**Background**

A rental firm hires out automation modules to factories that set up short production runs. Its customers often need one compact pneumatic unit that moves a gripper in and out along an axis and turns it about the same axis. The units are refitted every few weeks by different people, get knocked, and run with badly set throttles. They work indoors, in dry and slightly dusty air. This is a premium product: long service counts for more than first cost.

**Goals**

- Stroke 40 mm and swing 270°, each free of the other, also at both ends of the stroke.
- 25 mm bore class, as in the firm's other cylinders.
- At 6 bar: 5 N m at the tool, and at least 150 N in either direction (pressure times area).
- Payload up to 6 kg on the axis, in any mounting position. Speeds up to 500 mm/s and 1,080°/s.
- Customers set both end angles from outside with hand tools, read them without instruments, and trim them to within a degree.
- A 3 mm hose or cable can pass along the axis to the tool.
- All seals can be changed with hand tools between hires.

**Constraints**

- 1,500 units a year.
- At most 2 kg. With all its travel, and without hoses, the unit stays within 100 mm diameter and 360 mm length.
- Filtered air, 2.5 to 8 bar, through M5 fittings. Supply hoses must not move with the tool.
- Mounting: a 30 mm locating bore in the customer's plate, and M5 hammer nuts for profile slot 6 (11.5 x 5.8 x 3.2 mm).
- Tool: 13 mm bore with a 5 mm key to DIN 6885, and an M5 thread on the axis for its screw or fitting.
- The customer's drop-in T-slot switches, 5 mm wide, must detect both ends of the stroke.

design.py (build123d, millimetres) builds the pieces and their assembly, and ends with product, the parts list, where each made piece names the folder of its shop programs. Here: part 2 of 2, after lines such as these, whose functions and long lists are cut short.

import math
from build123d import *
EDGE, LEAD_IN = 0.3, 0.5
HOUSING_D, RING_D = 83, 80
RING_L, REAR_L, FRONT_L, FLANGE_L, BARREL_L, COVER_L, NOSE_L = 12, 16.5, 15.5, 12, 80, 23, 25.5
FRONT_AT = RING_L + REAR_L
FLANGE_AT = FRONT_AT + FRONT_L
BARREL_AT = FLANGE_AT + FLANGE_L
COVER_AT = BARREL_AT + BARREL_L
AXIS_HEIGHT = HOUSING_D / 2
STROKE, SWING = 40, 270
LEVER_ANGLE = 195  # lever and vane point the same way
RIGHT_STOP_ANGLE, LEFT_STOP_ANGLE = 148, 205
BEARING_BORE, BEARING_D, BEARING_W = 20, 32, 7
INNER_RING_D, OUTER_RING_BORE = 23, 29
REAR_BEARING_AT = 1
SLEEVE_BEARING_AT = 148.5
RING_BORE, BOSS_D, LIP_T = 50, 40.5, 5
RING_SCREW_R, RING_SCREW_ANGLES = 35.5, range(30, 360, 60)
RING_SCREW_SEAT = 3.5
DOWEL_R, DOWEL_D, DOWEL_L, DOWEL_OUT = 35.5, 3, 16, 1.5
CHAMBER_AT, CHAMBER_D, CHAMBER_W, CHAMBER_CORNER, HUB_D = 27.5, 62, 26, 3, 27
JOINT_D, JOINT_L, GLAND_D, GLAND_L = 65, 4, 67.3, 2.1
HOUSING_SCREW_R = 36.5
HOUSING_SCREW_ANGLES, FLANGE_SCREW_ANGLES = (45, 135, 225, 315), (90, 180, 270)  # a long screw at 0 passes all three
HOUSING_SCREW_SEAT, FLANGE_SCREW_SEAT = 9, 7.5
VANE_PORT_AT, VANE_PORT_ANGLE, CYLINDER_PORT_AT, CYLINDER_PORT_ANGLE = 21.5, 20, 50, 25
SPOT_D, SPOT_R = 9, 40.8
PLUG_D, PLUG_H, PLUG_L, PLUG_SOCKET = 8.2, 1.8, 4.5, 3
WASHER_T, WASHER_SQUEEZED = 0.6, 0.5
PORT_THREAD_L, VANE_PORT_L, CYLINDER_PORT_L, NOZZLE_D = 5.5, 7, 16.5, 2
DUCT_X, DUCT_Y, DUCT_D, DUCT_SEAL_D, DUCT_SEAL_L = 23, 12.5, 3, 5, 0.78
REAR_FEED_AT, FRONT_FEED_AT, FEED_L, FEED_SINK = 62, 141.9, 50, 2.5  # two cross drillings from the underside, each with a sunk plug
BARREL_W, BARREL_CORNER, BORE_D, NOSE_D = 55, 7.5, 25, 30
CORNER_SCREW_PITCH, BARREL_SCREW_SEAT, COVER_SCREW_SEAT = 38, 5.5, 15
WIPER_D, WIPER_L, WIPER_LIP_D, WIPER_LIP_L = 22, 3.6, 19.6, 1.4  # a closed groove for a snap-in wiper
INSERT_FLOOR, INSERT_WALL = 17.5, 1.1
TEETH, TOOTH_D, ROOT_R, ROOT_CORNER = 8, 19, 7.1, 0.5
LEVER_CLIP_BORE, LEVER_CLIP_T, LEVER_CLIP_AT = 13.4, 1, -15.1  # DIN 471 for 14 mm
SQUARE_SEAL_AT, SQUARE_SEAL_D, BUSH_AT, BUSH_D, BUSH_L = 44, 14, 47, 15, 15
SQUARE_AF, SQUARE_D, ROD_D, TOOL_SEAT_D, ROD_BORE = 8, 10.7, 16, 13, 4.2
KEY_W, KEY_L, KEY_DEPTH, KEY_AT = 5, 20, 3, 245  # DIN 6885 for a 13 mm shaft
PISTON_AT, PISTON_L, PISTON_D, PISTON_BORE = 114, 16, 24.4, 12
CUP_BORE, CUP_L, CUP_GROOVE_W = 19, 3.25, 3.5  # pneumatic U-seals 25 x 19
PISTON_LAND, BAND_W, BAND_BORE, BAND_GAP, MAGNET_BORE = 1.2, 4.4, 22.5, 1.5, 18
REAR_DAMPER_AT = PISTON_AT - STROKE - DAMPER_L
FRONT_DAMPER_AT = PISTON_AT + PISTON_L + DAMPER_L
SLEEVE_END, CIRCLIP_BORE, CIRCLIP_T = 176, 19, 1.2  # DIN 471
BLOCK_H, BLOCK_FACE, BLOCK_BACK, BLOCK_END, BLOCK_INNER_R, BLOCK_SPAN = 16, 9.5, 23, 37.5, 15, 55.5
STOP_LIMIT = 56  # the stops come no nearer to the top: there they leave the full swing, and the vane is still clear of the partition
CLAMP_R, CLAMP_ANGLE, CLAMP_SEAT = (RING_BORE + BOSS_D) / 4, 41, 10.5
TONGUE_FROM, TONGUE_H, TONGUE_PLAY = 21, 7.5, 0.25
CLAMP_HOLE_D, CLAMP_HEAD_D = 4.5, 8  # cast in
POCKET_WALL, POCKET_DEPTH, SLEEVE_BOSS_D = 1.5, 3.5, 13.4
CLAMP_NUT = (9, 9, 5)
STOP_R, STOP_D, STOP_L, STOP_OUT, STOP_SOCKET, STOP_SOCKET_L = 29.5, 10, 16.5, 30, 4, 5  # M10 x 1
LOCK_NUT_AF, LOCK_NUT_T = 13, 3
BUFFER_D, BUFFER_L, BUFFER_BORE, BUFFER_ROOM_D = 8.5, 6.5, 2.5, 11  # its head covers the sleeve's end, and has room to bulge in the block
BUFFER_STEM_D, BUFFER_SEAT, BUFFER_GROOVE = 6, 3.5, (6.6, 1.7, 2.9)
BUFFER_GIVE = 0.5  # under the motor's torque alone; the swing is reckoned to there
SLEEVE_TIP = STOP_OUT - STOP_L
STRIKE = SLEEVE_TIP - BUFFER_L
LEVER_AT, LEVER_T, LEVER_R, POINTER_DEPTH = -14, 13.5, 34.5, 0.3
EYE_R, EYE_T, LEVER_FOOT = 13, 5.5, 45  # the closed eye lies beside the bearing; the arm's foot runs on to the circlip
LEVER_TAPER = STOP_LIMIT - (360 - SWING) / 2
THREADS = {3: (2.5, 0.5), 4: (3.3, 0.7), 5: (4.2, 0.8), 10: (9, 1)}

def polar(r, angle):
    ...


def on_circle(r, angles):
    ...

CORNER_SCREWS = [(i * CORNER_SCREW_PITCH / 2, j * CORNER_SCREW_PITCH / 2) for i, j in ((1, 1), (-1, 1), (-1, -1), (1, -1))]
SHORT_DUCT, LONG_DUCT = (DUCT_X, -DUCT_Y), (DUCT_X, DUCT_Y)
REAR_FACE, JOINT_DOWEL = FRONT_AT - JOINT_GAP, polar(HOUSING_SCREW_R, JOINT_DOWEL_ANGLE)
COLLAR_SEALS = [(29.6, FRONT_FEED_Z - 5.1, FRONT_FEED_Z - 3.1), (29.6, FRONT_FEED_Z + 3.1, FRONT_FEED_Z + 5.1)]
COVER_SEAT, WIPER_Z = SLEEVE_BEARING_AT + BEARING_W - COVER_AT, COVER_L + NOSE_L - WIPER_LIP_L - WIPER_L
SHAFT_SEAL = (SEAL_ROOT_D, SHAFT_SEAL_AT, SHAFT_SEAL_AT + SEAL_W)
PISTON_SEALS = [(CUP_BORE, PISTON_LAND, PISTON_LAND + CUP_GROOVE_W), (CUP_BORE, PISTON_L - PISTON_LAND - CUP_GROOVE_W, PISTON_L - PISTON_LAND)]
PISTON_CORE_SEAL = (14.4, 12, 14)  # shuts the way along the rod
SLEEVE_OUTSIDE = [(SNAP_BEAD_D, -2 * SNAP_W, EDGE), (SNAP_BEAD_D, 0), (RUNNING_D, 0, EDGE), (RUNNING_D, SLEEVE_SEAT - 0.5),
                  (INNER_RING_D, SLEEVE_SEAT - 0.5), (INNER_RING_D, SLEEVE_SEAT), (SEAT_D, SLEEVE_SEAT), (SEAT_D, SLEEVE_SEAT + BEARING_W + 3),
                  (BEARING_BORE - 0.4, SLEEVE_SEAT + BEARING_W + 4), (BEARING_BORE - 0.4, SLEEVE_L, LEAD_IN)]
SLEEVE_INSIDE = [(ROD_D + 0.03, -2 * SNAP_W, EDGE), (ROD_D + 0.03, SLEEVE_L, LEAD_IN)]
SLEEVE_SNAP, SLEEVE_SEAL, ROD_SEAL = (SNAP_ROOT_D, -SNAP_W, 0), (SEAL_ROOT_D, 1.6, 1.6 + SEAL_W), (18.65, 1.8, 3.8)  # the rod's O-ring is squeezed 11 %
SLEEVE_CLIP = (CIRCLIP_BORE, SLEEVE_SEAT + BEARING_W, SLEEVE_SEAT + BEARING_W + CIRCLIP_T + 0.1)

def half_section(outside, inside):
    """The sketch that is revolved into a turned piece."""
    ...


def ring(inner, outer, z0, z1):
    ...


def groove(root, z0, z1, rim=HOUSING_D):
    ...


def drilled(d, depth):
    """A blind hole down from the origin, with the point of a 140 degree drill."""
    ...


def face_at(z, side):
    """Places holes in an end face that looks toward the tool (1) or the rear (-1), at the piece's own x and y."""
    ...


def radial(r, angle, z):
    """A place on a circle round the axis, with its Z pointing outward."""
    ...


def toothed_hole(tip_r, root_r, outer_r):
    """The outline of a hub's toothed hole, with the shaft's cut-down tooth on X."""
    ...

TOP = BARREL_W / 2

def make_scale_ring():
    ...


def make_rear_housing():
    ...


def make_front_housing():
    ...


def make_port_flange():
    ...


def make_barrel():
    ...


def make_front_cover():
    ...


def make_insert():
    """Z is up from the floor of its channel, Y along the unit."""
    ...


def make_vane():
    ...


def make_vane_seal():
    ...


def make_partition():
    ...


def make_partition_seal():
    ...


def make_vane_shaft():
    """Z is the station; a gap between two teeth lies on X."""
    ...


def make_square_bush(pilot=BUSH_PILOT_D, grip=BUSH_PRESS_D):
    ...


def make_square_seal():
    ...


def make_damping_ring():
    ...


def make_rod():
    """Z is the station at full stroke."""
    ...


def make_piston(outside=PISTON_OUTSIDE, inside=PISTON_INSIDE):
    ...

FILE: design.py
def split_ring(inner, outer, width, gap):
    with BuildPart() as part:
        add(ring(inner, outer, 0, width))
        Box(outer, gap, 2 * width, align=(Align.MIN, Align.CENTER, Align.CENTER), mode=Mode.SUBTRACT)
    return part.part


BAND_D, BAND_L = BORE_D - 0.25, BAND_W - 0.4


def make_wear_band():
    return split_ring(BAND_BORE, BAND_D, BAND_L, BAND_GAP)


def make_front_sleeve():
    with BuildPart() as part:
        revolve(half_section(SLEEVE_OUTSIDE, SLEEVE_INSIDE), Axis.Z)
        add([groove(*g) for g in (SLEEVE_SNAP, SLEEVE_SEAL, SLEEVE_CLIP)], mode=Mode.SUBTRACT)
        add(groove(*ROD_SEAL, rim=ROD_D), mode=Mode.SUBTRACT)
    return part.part


# ---- Stops
LEVER_HOLE = toothed_hole(ROOT_R + 0.7, ROOT_R + 0.04, TOOTH_D / 2 + 0.1)


def lever_half_width(r):
    return (STRIKE + BUFFER_GIVE) / math.cos(math.radians(LEVER_TAPER)) - r * math.tan(math.radians(LEVER_TAPER))


def make_stop_lever(hole=LEVER_HOLE):
    with BuildPart() as part:
        with BuildSketch() as plan:
            Circle(EYE_R)
            root, tip = lever_half_width(TOOTH_D / 2), lever_half_width(LEVER_R)
            Polygon((TOOTH_D / 2, -root), (LEVER_R, -tip), (LEVER_R, tip), (TOOTH_D / 2, root), align=None)
            fillet(plan.vertices().filter_by(lambda v: TOOTH_D / 2 < v.X < LEVER_R - 1), 3)
            fillet(plan.vertices().group_by(Axis.X)[-1], 0.6)
        extrude(amount=LEVER_T)
        with BuildSketch():
            Circle(EYE_R + 1)
            Polygon((0, 0), polar(LEVER_R, -LEVER_FOOT), polar(LEVER_R, LEVER_FOOT), align=None, mode=Mode.SUBTRACT)
        extrude(amount=LEVER_T - EYE_T, mode=Mode.SUBTRACT)
        with BuildSketch():
            Polygon(*hole, align=None) if hole else Circle(ROOT_R + 0.2)
            with Locations((LEVER_R, 0)):  # the line on its tip that points to the scale
                RegularPolygon(POINTER_DEPTH, 4)
        extrude(amount=LEVER_T, mode=Mode.SUBTRACT)
        fillet(part.edges().filter_by(GeomType.LINE).filter_by(lambda e: abs((e @ 0.5).Z - LEVER_T + EYE_T) < 0.01 and (e @ 0.5).X > 0 and e.length > 3
                                                               and abs(abs((e @ 0.5).Y) - (e @ 0.5).X * math.tan(math.radians(LEVER_FOOT))) < 0.01), 1.5)
    return part.part


CLAMP_SCREW = polar(CLAMP_R, CLAMP_ANGLE)
BLOCK_HEEL = (BLOCK_BACK / math.tan(math.radians(BLOCK_SPAN)), BLOCK_BACK)
BLOCK_OUTLINE = [polar(BLOCK_INNER_R, BLOCK_SPAN), (12.5, BLOCK_FACE - 0.5), (23.5, BLOCK_FACE), (BLOCK_END, BLOCK_FACE), (BLOCK_END, BLOCK_BACK), BLOCK_HEEL]


def make_left_stop_block(threaded=True):
    buffer_room = drilled(BUFFER_ROOM_D, SLEEVE_TIP - BLOCK_FACE)
    with BuildPart() as part:
        with BuildSketch(Plane.XY.offset(-BLOCK_H)) as plan:
            Polygon(*BLOCK_OUTLINE, align=None)
            fillet(plan.vertices(), 0.6)
        extrude(amount=BLOCK_H)
        with BuildSketch(Plane.XY.offset(-BLOCK_H)) as pocket:
            x0, x1, y0, y1 = CLAMP_SCREW[0] + 5.5, BLOCK_END - POCKET_WALL, BLOCK_FACE + POCKET_WALL + 0.3, BLOCK_BACK - POCKET_WALL
            Polygon((x0, y0), (x1, y0), (x1, y1), (x0 - 4, y1), (x0, y1 - 4), align=None)
            fillet(pocket.vertices(), 0.7)
        extrude(amount=POCKET_DEPTH, mode=Mode.SUBTRACT)
        fillet(part.edges().filter_by_position(Axis.Z, POCKET_DEPTH - BLOCK_H - 0.01, POCKET_DEPTH - BLOCK_H + 0.01).filter_by(Axis.Z, reverse=True), 0.6)
        with Locations(Location((STOP_R, (BLOCK_FACE + BLOCK_BACK) / 2, -BLOCK_H / 2), (90, 0, 0))):
            Cylinder(SLEEVE_BOSS_D / 2, BLOCK_BACK - BLOCK_FACE - POCKET_WALL)
            Box(SLEEVE_BOSS_D + 1, BLOCK_H - 1, POCKET_WALL)  # the rib across the pocket
        with BuildSketch():  # two tongues guide the block in the ring groove
            Circle(RING_BORE / 2 - TONGUE_PLAY)
            Circle(BOSS_D / 2 + TONGUE_PLAY, mode=Mode.SUBTRACT)
            Polygon((0, 0), polar(RING_D / 2, TONGUE_FROM), polar(RING_D / 2, BLOCK_SPAN - 0.5), align=None, mode=Mode.INTERSECT)
            with Locations(Location(CLAMP_SCREW, CLAMP_ANGLE)):
                Rectangle(RING_D, CLAMP_HOLE_D + 0.3, mode=Mode.SUBTRACT)
        extrude(amount=TONGUE_H)
        with BuildSketch(Plane.XY.offset(LIP_T - 0.5)):  # room for the clamp nut, which the longer tongue keeps from turning
            with Locations(Location(CLAMP_SCREW, CLAMP_ANGLE) * Pos(0, -CLAMP_NUT[1] / 2 - 0.15)):
                Rectangle(2 * CLAMP_NUT[0], 2 * CLAMP_NUT[1], align=(Align.CENTER, Align.MIN))
        extrude(amount=TONGUE_H, mode=Mode.SUBTRACT)
        with Locations(*face_at(-BLOCK_H, -1)([CLAMP_SCREW])):
            CounterBoreHole(CLAMP_HOLE_D / 2, CLAMP_HEAD_D / 2, BLOCK_H - CLAMP_SEAT)
        if threaded:
            with Locations(Location((STOP_R, BLOCK_BACK, -BLOCK_H / 2), (-90, 0, 0))):
                Hole(STOP_D / 2)
            with Locations(Location((STOP_R, BLOCK_FACE, -BLOCK_H / 2), (90, 0, 0))):
                add(buffer_room, mode=Mode.SUBTRACT)
    return part.part


def make_right_stop_block(threaded=True):
    left = make_left_stop_block(threaded)
    with BuildPart() as part:
        add(mirror(left, about=Plane.XZ, mode=Mode.PRIVATE))
    return part.part


def make_clamp_nut():
    with BuildPart() as part:
        Box(*CLAMP_NUT, align=(Align.CENTER, Align.CENTER, Align.MIN))
        Hole(4 / 2)
    return part.part


STOP_OUTSIDE = [(STOP_D, 0, 0.7), (STOP_D, STOP_L, 0.7)]


def make_stop_sleeve():
    with BuildPart() as part:
        revolve(half_section(STOP_OUTSIDE, [(BUFFER_STEM_D, 0), (BUFFER_STEM_D, BUFFER_SEAT), (0, BUFFER_SEAT), (0, STOP_L)]), Axis.Z)
        add(groove(*BUFFER_GROOVE, rim=BUFFER_STEM_D), mode=Mode.SUBTRACT)
        pilot = drilled(STOP_SOCKET, STOP_SOCKET_L + 1.5)
        with Locations((0, 0, STOP_L)):
            add(pilot, mode=Mode.SUBTRACT)
        with BuildSketch(Plane.XY.offset(STOP_L)):
            RegularPolygon(STOP_SOCKET / 2 + 0.03, 6, major_radius=False)
        extrude(amount=-STOP_SOCKET_L, mode=Mode.SUBTRACT)
    return part.part


def make_buffer():
    """The origin is under its head, on the sleeve's end."""
    with BuildPart() as part:
        bead_d, z0, z1 = BUFFER_GROOVE
        outside = [(BUFFER_D, -BUFFER_L, EDGE), (BUFFER_D, 0), (BUFFER_STEM_D, 0), (BUFFER_STEM_D, z0), (bead_d, z0), (bead_d, z0 + 0.5), (BUFFER_STEM_D, z1),
                   (BUFFER_STEM_D, BUFFER_SEAT, EDGE)]
        revolve(half_section(outside, [(BUFFER_BORE, -BUFFER_L), (BUFFER_BORE, BUFFER_SEAT)]), Axis.Z)
    return part.part


# ---- Bought parts
def socket_head(d, length, head_d, head_h, socket, edge):
    with BuildPart() as part:
        revolve(half_section([(d, -length, 0.12 * d), (d, 0), (head_d, 0), (head_d, head_h, edge)], [(0, -length), (0, head_h)]), Axis.Z)
        with BuildSketch(Plane.XY.offset(head_h)):
            RegularPolygon(socket / 2, 6, major_radius=False)
        extrude(amount=-0.55 * d, mode=Mode.SUBTRACT)
    return part.part


def make_cap_screw(d, length):
    head_d, socket = {3: (5.5, 2.5), 4: (7, 3), 5: (8.5, 4)}[d]
    return socket_head(d, length, head_d, d, socket, 0.1 * d)


def make_port_plug():
    return socket_head(5, PLUG_L, PLUG_D, PLUG_H, PLUG_SOCKET, -0.7)


def make_sealing_washer():
    return ring(5, PLUG_D + 0.3, 0, WASHER_T)


def make_lock_nut():
    with BuildPart() as part:
        with BuildSketch():
            RegularPolygon(LOCK_NUT_AF / 2, 6, major_radius=False)
        extrude(amount=LOCK_NUT_T)
        corners = LOCK_NUT_AF / math.cos(math.radians(30)) + 0.1
        revolve(half_section([(LOCK_NUT_AF, 0), (corners, 0.5), (corners, LOCK_NUT_T - 0.5), (LOCK_NUT_AF, LOCK_NUT_T)], [(STOP_D, 0), (STOP_D, LOCK_NUT_T)]), Axis.Z, mode=Mode.INTERSECT)
    return part.part


def make_o_ring(bore, cord):
    with BuildPart() as part:
        Torus((bore + cord) / 2, cord / 2)
    return part.part


def make_inner_ring():
    return revolve(half_section([(INNER_RING_D, 0), (INNER_RING_D, BEARING_W)], [(BEARING_BORE, 0, EDGE), (BEARING_BORE, BEARING_W, EDGE)]), Axis.Z)


def make_outer_ring():
    return revolve(half_section([(BEARING_D, 0, EDGE), (BEARING_D, BEARING_W, EDGE)], [(OUTER_RING_BORE, 0), (OUTER_RING_BORE, BEARING_W)]), Axis.Z)


def make_bearing_seals():
    """The two seals, with the balls and cage between them."""
    return ring(INNER_RING_D + 0.1, OUTER_RING_BORE, 0.4, BEARING_W - 0.4)


def make_dowel():
    return revolve(half_section([(DOWEL_D, 0, 0.4), (DOWEL_D, DOWEL_L, 0.4)], [(0, 0), (0, DOWEL_L)]), Axis.Z)


def make_key():
    with BuildPart() as part:
        with BuildSketch():
            SlotOverall(KEY_L, KEY_W)
        extrude(amount=KEY_W)
    return part.part


def make_magnet():
    return split_ring(MAGNET_BORE, BAND_BORE, BAND_L, 0.5)


def make_circlip(bore, thickness, width):
    with BuildPart() as part:
        with BuildSketch():
            with Locations((-0.23 * width, 0)):
                Circle(bore / 2 + 0.77 * width)
            with Locations(*[(bore / 2 + 0.5 * width, side * 1.08 * width) for side in (-1, 1)]):
                Circle(0.8 * width)
                Circle(0.35 * width, mode=Mode.SUBTRACT)
            Circle(bore / 2, mode=Mode.SUBTRACT)
            Rectangle(bore, 0.6 * width, align=(Align.MIN, Align.CENTER), mode=Mode.SUBTRACT)
        extrude(amount=thickness)
    return part.part


def make_wiper():
    """Its heel snaps into the groove, and its lip stands out through the nose."""
    heel, tip, lip = WIPER_L - 0.1, WIPER_L + WIPER_LIP_L + 1, ROD_D - 0.3
    with BuildPart() as part:
        revolve(half_section([(WIPER_D + 0.2, 0.1, EDGE), (WIPER_D + 0.2, heel), (WIPER_LIP_D - 0.4, heel), (WIPER_LIP_D - 0.4, WIPER_L + 0.6), (ROD_D + 1, tip)],
                             [(ROD_D + 0.6, 0.1), (ROD_D + 0.6, heel), (lip, tip - 0.4), (lip, tip)]), Axis.Z)
    return part.part


def make_piston_seal():
    """A U-seal with its lips toward +Z, drawn free."""
    z0, z1, middle = -CUP_L / 2, CUP_L / 2, (CUP_BORE + BORE_D) / 2
    with BuildPart() as part:
        revolve(half_section([(PISTON_D, z0), (PISTON_D, 0), (BORE_D + 0.5, z1 - 0.3), (BORE_D + 0.1, z1), (BORE_D - 0.8, z1), (middle + 0.6, -0.2)],
                             [(CUP_BORE, z0), (CUP_BORE, 0), (CUP_BORE - 0.3, z1 - 0.3), (CUP_BORE + 0.1, z1), (CUP_BORE + 1, z1), (middle - 0.8, -0.2)]), Axis.Z)
    return part.part


if __name__ == "__main__":
    UNIT = Plane((0, 0, AXIS_HEIGHT), x_dir=(0, 0, 1), z_dir=(0, 1, 0)).location

    def at(station, angle=0):
        return UNIT * Pos(0, 0, station) * Rot(0, 0, angle)

    def in_groove(station, g):
        return at(station + (g[1] + g[2]) / 2)

    def world(place):
        return [round(v, 3) for v in place.position]

    def outward(angle):
        return [round(math.sin(math.radians(angle)), 5), 0, round(math.cos(math.radians(angle)), 5)]

    def copies(name, *numbers):
        return [f"{name}-{n}" for n in numbers]

    FLIP = Rot(180, 0, 0)
    SQUARE_ANGLE = LEVER_ANGLE + 45
    STOPS = ((RIGHT_STOP_ANGLE, -1), (LEFT_STOP_ANGLE, 1))
    PORT_ANGLES = (-VANE_PORT_ANGLE, VANE_PORT_ANGLE, -CYLINDER_PORT_ANGLE, CYLINDER_PORT_ANGLE)
    ports = [UNIT * radial(SPOT_R, a, z) for a, z in zip(PORT_ANGLES, (VANE_PORT_AT, VANE_PORT_AT, CYLINDER_PORT_AT, CYLINDER_PORT_AT))]
    feeds = [Pos(x, station, AXIS_HEIGHT - TOP + FEED_SINK) * FLIP for x, station in ((-DUCT_Y, REAR_FEED_AT), (DUCT_Y, FRONT_FEED_AT))]
    rooms = [*[UNIT * radial(CHAMBER_D / 2 - 2, a, VANE_PORT_AT) for a in PORT_ANGLES[:2]],
             *[UNIT * radial(BORE_D / 2 - 0.7, 0, z) for z in (REAR_FEED_AT, FRONT_FEED_AT)]]
    sleeves = [at(-BLOCK_H / 2, angle) * Pos(STOP_R, 0, 0) * Rot(-90 * side, 0, 0) for angle, side in STOPS]
    clamps = [at(0, angle + side * CLAMP_ANGLE) * Pos(CLAMP_R, 0, 0) for angle, side in STOPS]
    bearings = [at(REAR_BEARING_AT), at(FLANGE_AT), at(SLEEVE_BEARING_AT)]
    duct_seals = [at(z) * Pos(*duct) for z in (BARREL_AT - DUCT_SEAL_L / 2, COVER_AT + DUCT_SEAL_L / 2) for duct in (SHORT_DUCT, LONG_DUCT)]
    bore_seals = [in_groove(0, SHAFT_SEAL), in_groove(FRONT_DAMPER_AT, SLEEVE_SEAL)]
    dowels = [at(-DOWEL_OUT) * Pos(DOWEL_R, 0), at(REAR_FACE - DOWEL_L / 2) * Pos(*JOINT_DOWEL)]

    inner_ring, outer_ring, bearing_seals, damping_ring = make_inner_ring(), make_outer_ring(), make_bearing_seals(), make_damping_ring()
    stop_sleeve, buffer, lock_nut, clamp_nut = make_stop_sleeve(), make_buffer(), make_lock_nut(), make_clamp_nut()
    port_plug, sealing_washer, piston_seal, dowel = make_port_plug(), make_sealing_washer(), make_piston_seal(), make_dowel()
    m3x16, m4x16, m4x20, m5x16, m5x25 = (make_cap_screw(*size) for size in ((3, 16), (4, 16), (4, 20), (5, 16), (5, 25)))
    bore_seal, collar_seal, duct_seal = make_o_ring(21.5, 2), make_o_ring(29.5, 1.5), make_o_ring(3, 1)

    assembly = Compound(children=[
        at(0) * make_rear_housing(),  # Rear housing-1
        at(FRONT_AT) * make_front_housing(),  # Front housing-1
        at(FLANGE_AT) * make_port_flange(),  # Port flange-1
        at(BARREL_AT) * make_barrel(),  # Barrel-1
        at(COVER_AT) * make_front_cover(),  # Front cover-1
        at(0) * make_scale_ring(),  # Scale ring-1
        Pos(0, COVER_AT + COVER_L / 2, AXIS_HEIGHT + INSERT_FLOOR) * make_insert(),  # Insert-1
        at(CHAMBER_AT) * make_partition(),  # Partition-1
        at(CHAMBER_AT) * make_partition_seal(),  # Partition seal-1
        at(CHAMBER_AT, LEVER_ANGLE) * make_vane(),  # Vane-1
        at(CHAMBER_AT, LEVER_ANGLE) * make_vane_seal(),  # Vane seal-1
        at(0, LEVER_ANGLE + 180 / TEETH) * make_vane_shaft(),  # Vane shaft-1
        at(BUSH_AT, SQUARE_ANGLE) * make_square_bush(),  # Square bush-1
        at(SQUARE_SEAL_AT, SQUARE_ANGLE) * make_square_seal(),  # Square seal-1
        at(REAR_DAMPER_AT) * damping_ring,  # Damping ring-1
        at(FRONT_DAMPER_AT) * FLIP * damping_ring,  # Damping ring-2
        at(0, SQUARE_ANGLE) * make_rod(),  # Rod-1
        at(PISTON_AT) * make_piston(),  # Piston-1
        at(PISTON_AT + (PISTON_L - BAND_L) / 2) * make_magnet(),  # Magnet-1
        at(PISTON_AT + (PISTON_L - BAND_L) / 2, 180) * make_wear_band(),  # Wear band-1
        UNIT * radial(TOOL_SEAT_D / 2 - KEY_DEPTH, SQUARE_ANGLE, KEY_AT) * make_key(),  # Key-1
        at(FRONT_DAMPER_AT) * make_front_sleeve(),  # Front sleeve-1
        at(SLEEVE_BEARING_AT + BEARING_W) * make_circlip(CIRCLIP_BORE, CIRCLIP_T, 2.6),  # Circlip-1
        at(COVER_AT + WIPER_Z) * make_wiper(),  # Wiper-1
        *[place * inner_ring for place in bearings],  # Bearing inner ring
        *[place * outer_ring for place in bearings],  # Bearing outer ring
        *[place * bearing_seals for place in bearings],  # Bearing seals
        at(LEVER_AT, LEVER_ANGLE) * make_stop_lever(),  # Stop lever-1
        at(LEVER_CLIP_AT, LEVER_ANGLE) * make_circlip(LEVER_CLIP_BORE, LEVER_CLIP_T, 2.1),  # Lever circlip-1
        at(0, RIGHT_STOP_ANGLE) * make_right_stop_block(),  # Right stop block-1
        at(0, LEFT_STOP_ANGLE) * make_left_stop_block(),  # Left stop block-1
        *[place * Pos(0, 0, SLEEVE_TIP) * stop_sleeve for place in sleeves],  # Stop sleeve
        *[place * Pos(0, 0, SLEEVE_TIP) * buffer for place in sleeves],  # Buffer
        *[place * Pos(0, 0, BLOCK_BACK) * Rot(0, 0, turn) * lock_nut for place, turn in zip(sleeves, (10, 30))],  # Lock nut
        *[place * Pos(0, 0, LIP_T) * clamp_nut for place in clamps],  # Clamp nut
        *[place * Pos(0, 0, -CLAMP_SEAT) * FLIP * m4x20 for place in clamps],  # Clamp screw
        *[UNIT * place * m3x16 for place in face_at(RING_SCREW_SEAT, -1)(on_circle(RING_SCREW_R, RING_SCREW_ANGLES))],  # Ring screw
        *[place * dowel for place in dowels],  # Dowel
        *[UNIT * place * m4x16 for place in face_at(FRONT_AT + HOUSING_SCREW_SEAT, 1)(on_circle(HOUSING_SCREW_R, HOUSING_SCREW_ANGLES))],  # Housing screw
        *[UNIT * place * m4x16 for place in face_at(FLANGE_AT + FLANGE_SCREW_SEAT, 1)(on_circle(HOUSING_SCREW_R, FLANGE_SCREW_ANGLES))],  # Flange screw
        at(FLANGE_AT + FLANGE_SCREW_SEAT) * Pos(HOUSING_SCREW_R, 0, 0) * make_cap_screw(4, 30),  # Long screw-1
        *[UNIT * place * m5x16 for place in face_at(FLANGE_AT + BARREL_SCREW_SEAT, -1)(CORNER_SCREWS)],  # Barrel screw
        *[UNIT * place * m5x25 for place in face_at(COVER_AT + COVER_SCREW_SEAT, 1)(CORNER_SCREWS)],  # Cover screw
        *[place * sealing_washer for place in ports + feeds],  # Sealing washer
        *[place * Pos(0, 0, WASHER_SQUEEZED) * port_plug for place in ports + feeds],  # Port plug
        at(FRONT_AT + GLAND_L / 2) * make_o_ring(65, 1.5),  # Housing seal-1
        *[place * bore_seal for place in bore_seals],  # Bore seal
        *[in_groove(PISTON_AT, g) * turn * piston_seal for g, turn in zip(PISTON_SEALS, (FLIP, Rot()))],  # Piston seal
        *[in_groove(BARREL_AT, g) * collar_seal for g in COLLAR_SEALS],  # Collar seal
        in_groove(FRONT_DAMPER_AT, ROD_SEAL) * make_o_ring(16, 1.5),  # Rod seal-1
        in_groove(PISTON_AT, PISTON_CORE_SEAL) * make_o_ring(12, 1.5),  # Piston core seal-1
        *[place * duct_seal for place in duct_seals],  # Duct seal
    ])

    def made(name, material, finish, **more):
        return {name: {"folder": name.lower().replace(" ", "_"), "material": material, "finish": finish, **more}}

    def thread(male, d, z0, z1):
        return {"male": male, "d": d, "pitch": THREADS[d][1], "from": [0, 0, z0], "to": [0, 0, z1]}

    def block_thread(side):
        return [{**thread(False, STOP_D, 0, 0), "from": [STOP_R, side * SLEEVE_TIP, -BLOCK_H / 2], "to": [STOP_R, side * BLOCK_BACK, -BLOCK_H / 2]}]

    def put(names, way, travel):
        return {"put": names if isinstance(names, list) else [names], "from": way, "travel": travel}

    def bearing(n):
        return [f"Bearing outer ring-{n}", f"Bearing seals-{n}", f"Bearing inner ring-{n}"]

    def plug_steps(n, way):
        return [put(f"Sealing washer-{n}", way, 10), put(f"Port plug-{n}", way, 10)]

    def stop_steps(n, block):
        angle, side = STOPS[n - 1]
        back = outward(angle + 90 * side)
        return [{"group": f"stop sleeve {n}", "steps": [{"put": [f"Stop sleeve-{n}"]}, put(f"Buffer-{n}", [-v for v in back], 8)]},
                {"group": f"stop {n}", "steps": [{"put": [block]}, put(f"@stop sleeve {n}", back, 25), put(f"Lock nut-{n}", back, 12)]},
                put(f"@stop {n}", REAR, 40), put(f"Clamp screw-{n}", REAR, 35)]

    FRONT, REAR, UP, DOWN = [0, 1, 0], [0, -1, 0], [0, 0, 1], [0, 0, -1]
    ON_AXIS = {"at": [0, FRONT_AT, AXIS_HEIGHT], "axis": FRONT}
    ANODISED, BALL_BEARING = "anodised aluminium", "deep-groove ball bearing 61804-2RS 20x32x7"
    SWIVEL_RANGE = [(360 - SWING) / 2 - LEVER_ANGLE, (360 + SWING) / 2 - LEVER_ANGLE]
    FULL_SWING = {"right stop": STOP_LIMIT - RIGHT_STOP_ANGLE, "left stop": 360 - STOP_LIMIT - LEFT_STOP_ANGLE}
    FIRST_TOUCH = round(LEVER_TAPER - math.degrees(BUFFER_GIVE / STOP_R))

    product = {
        "name": "Pneumatic swivel-linear unit, 25 mm bore, 40 mm stroke, 270 degrees",
        "yearly": 1500,
        "pieces": {
            **made("Rear housing", "aluminium 6061-T6", ANODISED),
            **made("Front housing", "aluminium 6061-T6", ANODISED),
            **made("Port flange", "aluminium 6061-T6", ANODISED),
            **made("Scale ring", "aluminium 6061-T6", ANODISED),
            **made("Barrel", "aluminium 6063-T6", ANODISED),
            **made("Front cover", "aluminium 6063-T6", ANODISED),
            **made("Insert", "ABS", "#1668a8 plastic"),
            **made("Partition", "PA6-GF30", "black plastic"),
            **made("Partition seal", "TPU", "#c98a2b plastic"),  # 70 Shore A, fitted with pneumatic grease
            **made("Vane", "PA6-GF30", "black plastic"),
            **made("Vane seal", "TPU", "#c98a2b plastic"),  # 70 Shore A, fitted with pneumatic grease
            **made("Vane shaft", "alloy steel 42CrMo4", "#625f58 steel"),
            **made("Square bush", "sintered steel", "steel"),  # iron-copper, oil-filled: 20 MPa at the flats' edges under 5 N m
            **made("Square seal", "rubber NBR", "black rubber"),
            **made("Damping ring", "TPU", "#c98a2b plastic"),  # 90 Shore A
            **made("Rod", "stainless steel 420", "stainless steel"),
            **made("Piston", "aluminium 6061-T6", "aluminium", set=True),
            **made("Wear band", "acetal (POM)", "white plastic", flexible=True),
            **made("Front sleeve", "phosphor bronze", "bronze"),
            **made("Stop lever", "alloy steel 42CrMo4", "blackened steel"),
            **made("Right stop block", "alloy steel 42CrMo4", "#66665f steel", threads=block_thread(-1)),
            **made("Left stop block", "alloy steel 42CrMo4", "#66665f steel", threads=block_thread(1)),
            **made("Stop sleeve", "stainless steel 303", "stainless steel", threads=[thread(True, STOP_D, 0, STOP_L)]),
            **made("Buffer", "TPU", "black plastic"),  # 95 Shore A
            **made("Clamp nut", "steel C45", "zinc steel"),
            "Bearing inner ring": {"bought": BALL_BEARING, "material": "bearing steel 100Cr6", "finish": "steel", "grams": 5},
            "Bearing outer ring": {"bought": BALL_BEARING, "material": "bearing steel 100Cr6", "finish": "steel", "grams": 8},
            "Bearing seals": {"bought": BALL_BEARING, "material": "bearing steel 100Cr6", "finish": "#23262e plastic", "grams": 5},
            # The magnet's rubber is filled with NdFeB powder
            "Magnet": {"bought": "rubber-bonded NdFeB ring magnet 18x22.5x4, slit, axial, Br 0.5 T", "material": "rubber NBR", "finish": "dark grey plastic", "grams": 2.8},
            "Key": {"bought": "parallel key DIN 6885 A 5x5x20", "material": "steel C45", "finish": "steel", "grams": 3.7},
            "Circlip": {"bought": "circlip DIN 471 20x1.2", "material": "spring steel", "finish": "blackened steel", "grams": 1.3, "flexible": True},
            "Lever circlip": {"bought": "circlip DIN 471 14x1", "material": "spring steel", "finish": "blackened steel", "grams": 0.6, "flexible": True},
            "Wiper": {"bought": "polyurethane snap-in rod wiper 16x22x3.6", "material": "TPU", "finish": "black rubber", "grams": 0.8},
            "Piston seal": {"bought": "polyurethane pneumatic piston U-seal 25x19x3.25", "material": "TPU", "finish": "#c98a2b plastic", "grams": 0.6},
            "Lock nut": {"bought": "thin hexagon nut M10x1, 13 across flats", "material": "stainless steel 304", "finish": "zinc steel", "grams": 1.6,
                         "threads": [thread(False, STOP_D, 0, LOCK_NUT_T)]},
            "Port plug": {"bought": "blanking plug M5 with hexagon socket", "material": "free-cutting steel 11SMnPb30", "finish": "zinc steel", "grams": 1.2,
                          "threads": [thread(True, 5, 0, -PLUG_L)]},
            "Sealing washer": {"bought": "sealing washer M5, 5x8.5x0.6", "material": "rubber NBR", "finish": "black rubber", "grams": 0.03},
            "Clamp screw": {"bought": "ISO4762 M4x20", "finish": "zinc steel"},  # class 12.9 at 4 N m: 5 kN x 0.2 x 23 mm holds 23 N m
            "Ring screw": {"bought": "ISO4762 M3x16", "finish": "blackened steel"},  # set with thread locker
            "Housing screw": {"bought": "ISO4762 M4x16"},
            "Flange screw": {"bought": "ISO4762 M4x16"},
            "Long screw": {"bought": "ISO4762 M4x30"},
            "Barrel screw": {"bought": "ISO4762 M5x16"},
            "Cover screw": {"bought": "ISO4762 M5x25"},
            "Dowel": {"bought": "ISO2338 3x16", "finish": "blackened steel"},
            "Housing seal": {"bought": "ORING 65x1.5"},
            "Bore seal": {"bought": "ORING 21.5x2"},
            "Collar seal": {"bought": "ORING 29.5x1.5"},
            "Rod seal": {"bought": "ORING 16x1.5"},
            "Piston core seal": {"bought": "ORING 12x1.5"},
            "Duct seal": {"bought": "ORING 3x1"},
        },
        "bodies": {
            "frame": ["Rear housing-1"],
            "rotor": ["Vane shaft-1", "Vane-1", "Vane seal-1", "Square bush-1", "Square seal-1", "Damping ring-1", "Bore seal-1", "Stop lever-1", "Lever circlip-1",
                      *copies("Bearing inner ring", 1, 2)],
            "rod": ["Rod-1", "Piston-1", "Magnet-1", "Wear band-1", "Key-1", "Piston core seal-1", *copies("Piston seal", 1, 2)],
            "sleeve": ["Front sleeve-1", "Damping ring-2", "Bore seal-2", "Rod seal-1", "Circlip-1", "Bearing inner ring-3"],
            "right stop": ["Right stop block-1", "Stop sleeve-1", "Buffer-1", "Lock nut-1", "Clamp nut-1", "Clamp screw-1"],
            "left stop": ["Left stop block-1", "Stop sleeve-2", "Buffer-2", "Lock nut-2", "Clamp nut-2", "Clamp screw-2"],
        },

        "joins": [
            ["Vane seal-1", "Vane-1", "overmould"], ["Partition seal-1", "Partition-1", "overmould"],
            ["Square bush-1", "Vane shaft-1", "press"], ["Piston-1", "Rod-1", "crimp"], ["Key-1", "Rod-1", "press"],
            ["Bearing inner ring-2", "Vane shaft-1", "press"], ["Bearing inner ring-3", "Front sleeve-1", "press"],
            ["Bearing outer ring-1", "Rear housing-1", "press"], ["Dowel-1", "Rear housing-1", "press"], ["Dowel-2", "Rear housing-1", "press"], ["Wiper-1", "Front cover-1", "snap"],
            ["Damping ring-1", "Vane shaft-1", "snap"], ["Damping ring-2", "Front sleeve-1", "snap"], ["Insert-1", "Front cover-1", "snap"], ["Wear band-1", "Piston-1", "snap"],
            ["Square seal-1", "Vane shaft-1", "press"], ["Buffer-1", "Stop sleeve-1", "snap"], ["Buffer-2", "Stop sleeve-2", "snap"],
        ],
        "joints": [
            {"name": "swivel", "type": "hinge", "on": "frame", "moves": "rotor", **ON_AXIS, "range": SWIVEL_RANGE, "after": FULL_SWING},
            {"name": "stroke", "type": "slide", "on": "rotor", "moves": "rod", **ON_AXIS, "range": [-STROKE, 0]},
            {"name": "sleeve", "type": "hinge", "on": "frame", "moves": "sleeve", "at": [0, SLEEVE_BEARING_AT, AXIS_HEIGHT], "axis": FRONT},
            {"name": "right stop", "type": "hinge", "on": "frame", "moves": "right stop", **ON_AXIS,
             "range": [FULL_SWING["right stop"], LEVER_ANGLE + FIRST_TOUCH - RIGHT_STOP_ANGLE], "holds_by": ["Clamp nut-1", "Scale ring-1"]},
            {"name": "left stop", "type": "hinge", "on": "frame", "moves": "left stop", **ON_AXIS,
             "range": [LEVER_ANGLE - FIRST_TOUCH - LEFT_STOP_ANGLE, FULL_SWING["left stop"]], "holds_by": ["Clamp nut-2", "Scale ring-1"]},
        ],
        "stops": [
            {"joint": "swivel", "at": SWIVEL_RANGE[0], "between": ["Stop lever-1", "Buffer-1"]},
            {"joint": "swivel", "at": SWIVEL_RANGE[1], "between": ["Stop lever-1", "Buffer-2"]},
            {"joint": "stroke", "at": -STROKE, "between": ["Piston-1", "Damping ring-1"]},
            {"joint": "stroke", "at": 0, "between": ["Piston-1", "Damping ring-2"]},
            *[{"joint": joint, "at": limit, "between": [f"Clamp nut-{n}", "Scale ring-1"]} for n, (joint, limit) in enumerate(FULL_SWING.items(), 1)],
        ],
        # Supply: filtered air at 6 bar (2.5 to 8) from one outside 5/2 valve for each axis; a dump valve ahead of both is the stop.
        # Plugs 1 to 4 keep the ports clean and give way to the hose fittings; plugs 5 and 6 stay and shut the cross drillings.
        # Swivel: the two rear ports, one each side of the partition. 0.6 MPa x 26 x (31^2 - 13.5^2) / 2 = 6 N m, of which the greased seals take about 1.
        # Stroke: the left front port and the short duct push out (427 mm2, 256 N); the right one and the long duct pull in (290 mm2, 174 N).
        # The stroke is rated by pressure times area, as cylinders are
        # Cushions: full speed and full load don't go together, and the exhaust throttles are set to suit.
        # A buffer takes 0.25 J beside the air's push, in 1.6 mm and under the clamp's 23 N m: 14 kg cm2 at 1080 deg/s, 75 kg cm2 at 470 deg/s.
        # A damping ring takes 0.8 J beside the air's push, in 3.2 mm and under the bearing's 1.15 kN: 6 kg at 500 mm/s, or at 450 mm/s straight down.
        # The lever swings in the open, so the unit works behind its machine's guard, and the stops are set with the air off.
        # The unit has no electric part, brake or encoder, and so no cables; the piston's magnet works switches that the user clamps in the slots.
        "drives": [
            {"joint": "swivel", "by": ["Rear housing-1", "Vane-1"], "rated": 5, "peak": 6.7, "speed": 1080},
            {"joint": "stroke", "by": ["Barrel-1", "Piston-1"], "rated": 174, "peak": 230, "speed": 500, "with": "swivel"},
        ],
        "tools": [{"on": "Rod-1", "at": [0, KEY_AT, AXIS_HEIGHT], "payload_kg": 6}],
        "order": [
            {"put": ["Front housing-1"]},
            {"group": "shaft", "steps": [
                {"put": ["Vane shaft-1"]}, {"group": "bush", "steps": [{"put": ["Square bush-1"]}, put("Square seal-1", REAR, 5)]}, put("@bush", FRONT, 25),
                put(bearing(2), REAR, 75), put("Bore seal-1", FRONT, 15), put("Damping ring-1", FRONT, 8)]},
            put("@shaft", FRONT, 75),
            {"group": "vane", "steps": [{"put": ["Vane-1"]}, {"put": ["Vane seal-1"], "in_place": "poured"}]},
            put("@vane", REAR, 65),
            {"group": "partition", "steps": [{"put": ["Partition-1"]}, {"put": ["Partition seal-1"], "in_place": "poured"}]},
            put("@partition", REAR, 35),
            {"group": "rear housing", "steps": [{"put": ["Rear housing-1"]}, put(bearing(1), REAR, 15), put("Dowel-2", FRONT, 12), put("Housing seal-1", FRONT, 12)]},
            put("@rear housing", REAR, 60),
            put(copies("Housing screw", 1, 2, 3, 4), FRONT, 30),
            {"group": "barrel", "steps": [
                {"put": ["Port flange-1"]}, put(copies("Duct seal", 1, 2), FRONT, 5), put("Barrel-1", FRONT, 10), put(copies("Barrel screw", 1, 2, 3, 4), REAR, 30),
                *plug_steps(5, DOWN), put("Collar seal-1", FRONT, 16), put("Collar seal-2", FRONT, 10)]},
            put("@barrel", FRONT, 37),
            put(["Long screw-1", *copies("Flange screw", 1, 2, 3)], FRONT, 100),
            {"group": "rod", "steps": [
                {"put": ["Rod-1"]}, {"group": "piston", "steps": [{"put": ["Piston-1"]}, put("Piston core seal-1", FRONT, 8)]}, put("@piston", REAR, 165),
                {"put": ["Magnet-1"], "in_place": "opened"}, {"put": ["Wear band-1"], "in_place": "opened"},
                put("Piston seal-1", REAR, 152), put("Piston seal-2", FRONT, 147)]},
            put("@rod", FRONT, 183),
            {"group": "sleeve", "steps": [
                {"put": ["Front sleeve-1"]}, put("Rod seal-1", REAR, 10), put("Bore seal-2", REAR, 12), put("Damping ring-2", REAR, 8),
                put(bearing(3), FRONT, 32), put("Circlip-1", FRONT, 25)]},
            put("@sleeve", FRONT, 142),
            {"group": "cover", "steps": [
                {"put": ["Front cover-1"]}, put("Wiper-1", FRONT, 10), *plug_steps(6, DOWN), put(copies("Duct seal", 3, 4), REAR, 5)]},
            put("@cover", FRONT, 135),
            put(copies("Cover screw", 1, 2, 3, 4), FRONT, 60),
            put("Insert-1", UP, 15),
            put("Key-1", outward(SQUARE_ANGLE), 8),
            *[put(f"Clamp nut-{n}", outward(angle + side * CLAMP_ANGLE), 25) for n, (angle, side) in enumerate(STOPS, 1)],
            put("Dowel-1", REAR, 20),
            put("Scale ring-1", REAR, 45),
            put(copies("Ring screw", *range(1, 7)), REAR, 25),
            put("Stop lever-1", REAR, 28),
            put("Lever circlip-1", REAR, 16),
            *stop_steps(1, "Right stop block-1"),
            *stop_steps(2, "Left stop block-1"),
            *[step for n, angle in enumerate(PORT_ANGLES, 1) for step in plug_steps(n, outward(angle))],
        ],
        "show": [
            {"move": FULL_SWING, "seconds": 1},
            {"move": {"stroke": -STROKE, "swivel": SWIVEL_RANGE[0]}, "seconds": 1},
            {"move": {"stroke": 0}, "seconds": 0.6},
            {"move": {"stroke": -STROKE}, "seconds": 0.6},
            {"move": {"swivel": SWIVEL_RANGE[1]}, "seconds": 1.4},
            {"move": {"stroke": 0}, "seconds": 0.6},
            {"move": {"swivel": 0}, "seconds": 0.8},
        ],
        "carries": [{"on": ["Rod-1"], "newtons": 60}],
        "stands": False,
        "mounted": ["Barrel-1"],
        "spec": {
            "grams": 1760,
            "loads": [{"joint": "swivel", "newton_metres": 8}, {"in": "Rear housing-1", "bar": 8}, {"in": "Barrel-1", "bar": 8}],
            "mates": [["Rear housing-1", "M5"], ["Port flange-1", "M5"], ["Rod-1", "M5"]],
            "flows": [{"of": "air", "bar": 6, "in": world(port * Pos(0, 0, -PORT_THREAD_L)), "out": world(room), "bore": NOZZLE_D} for port, room in zip(ports, rooms)],
        },
    }
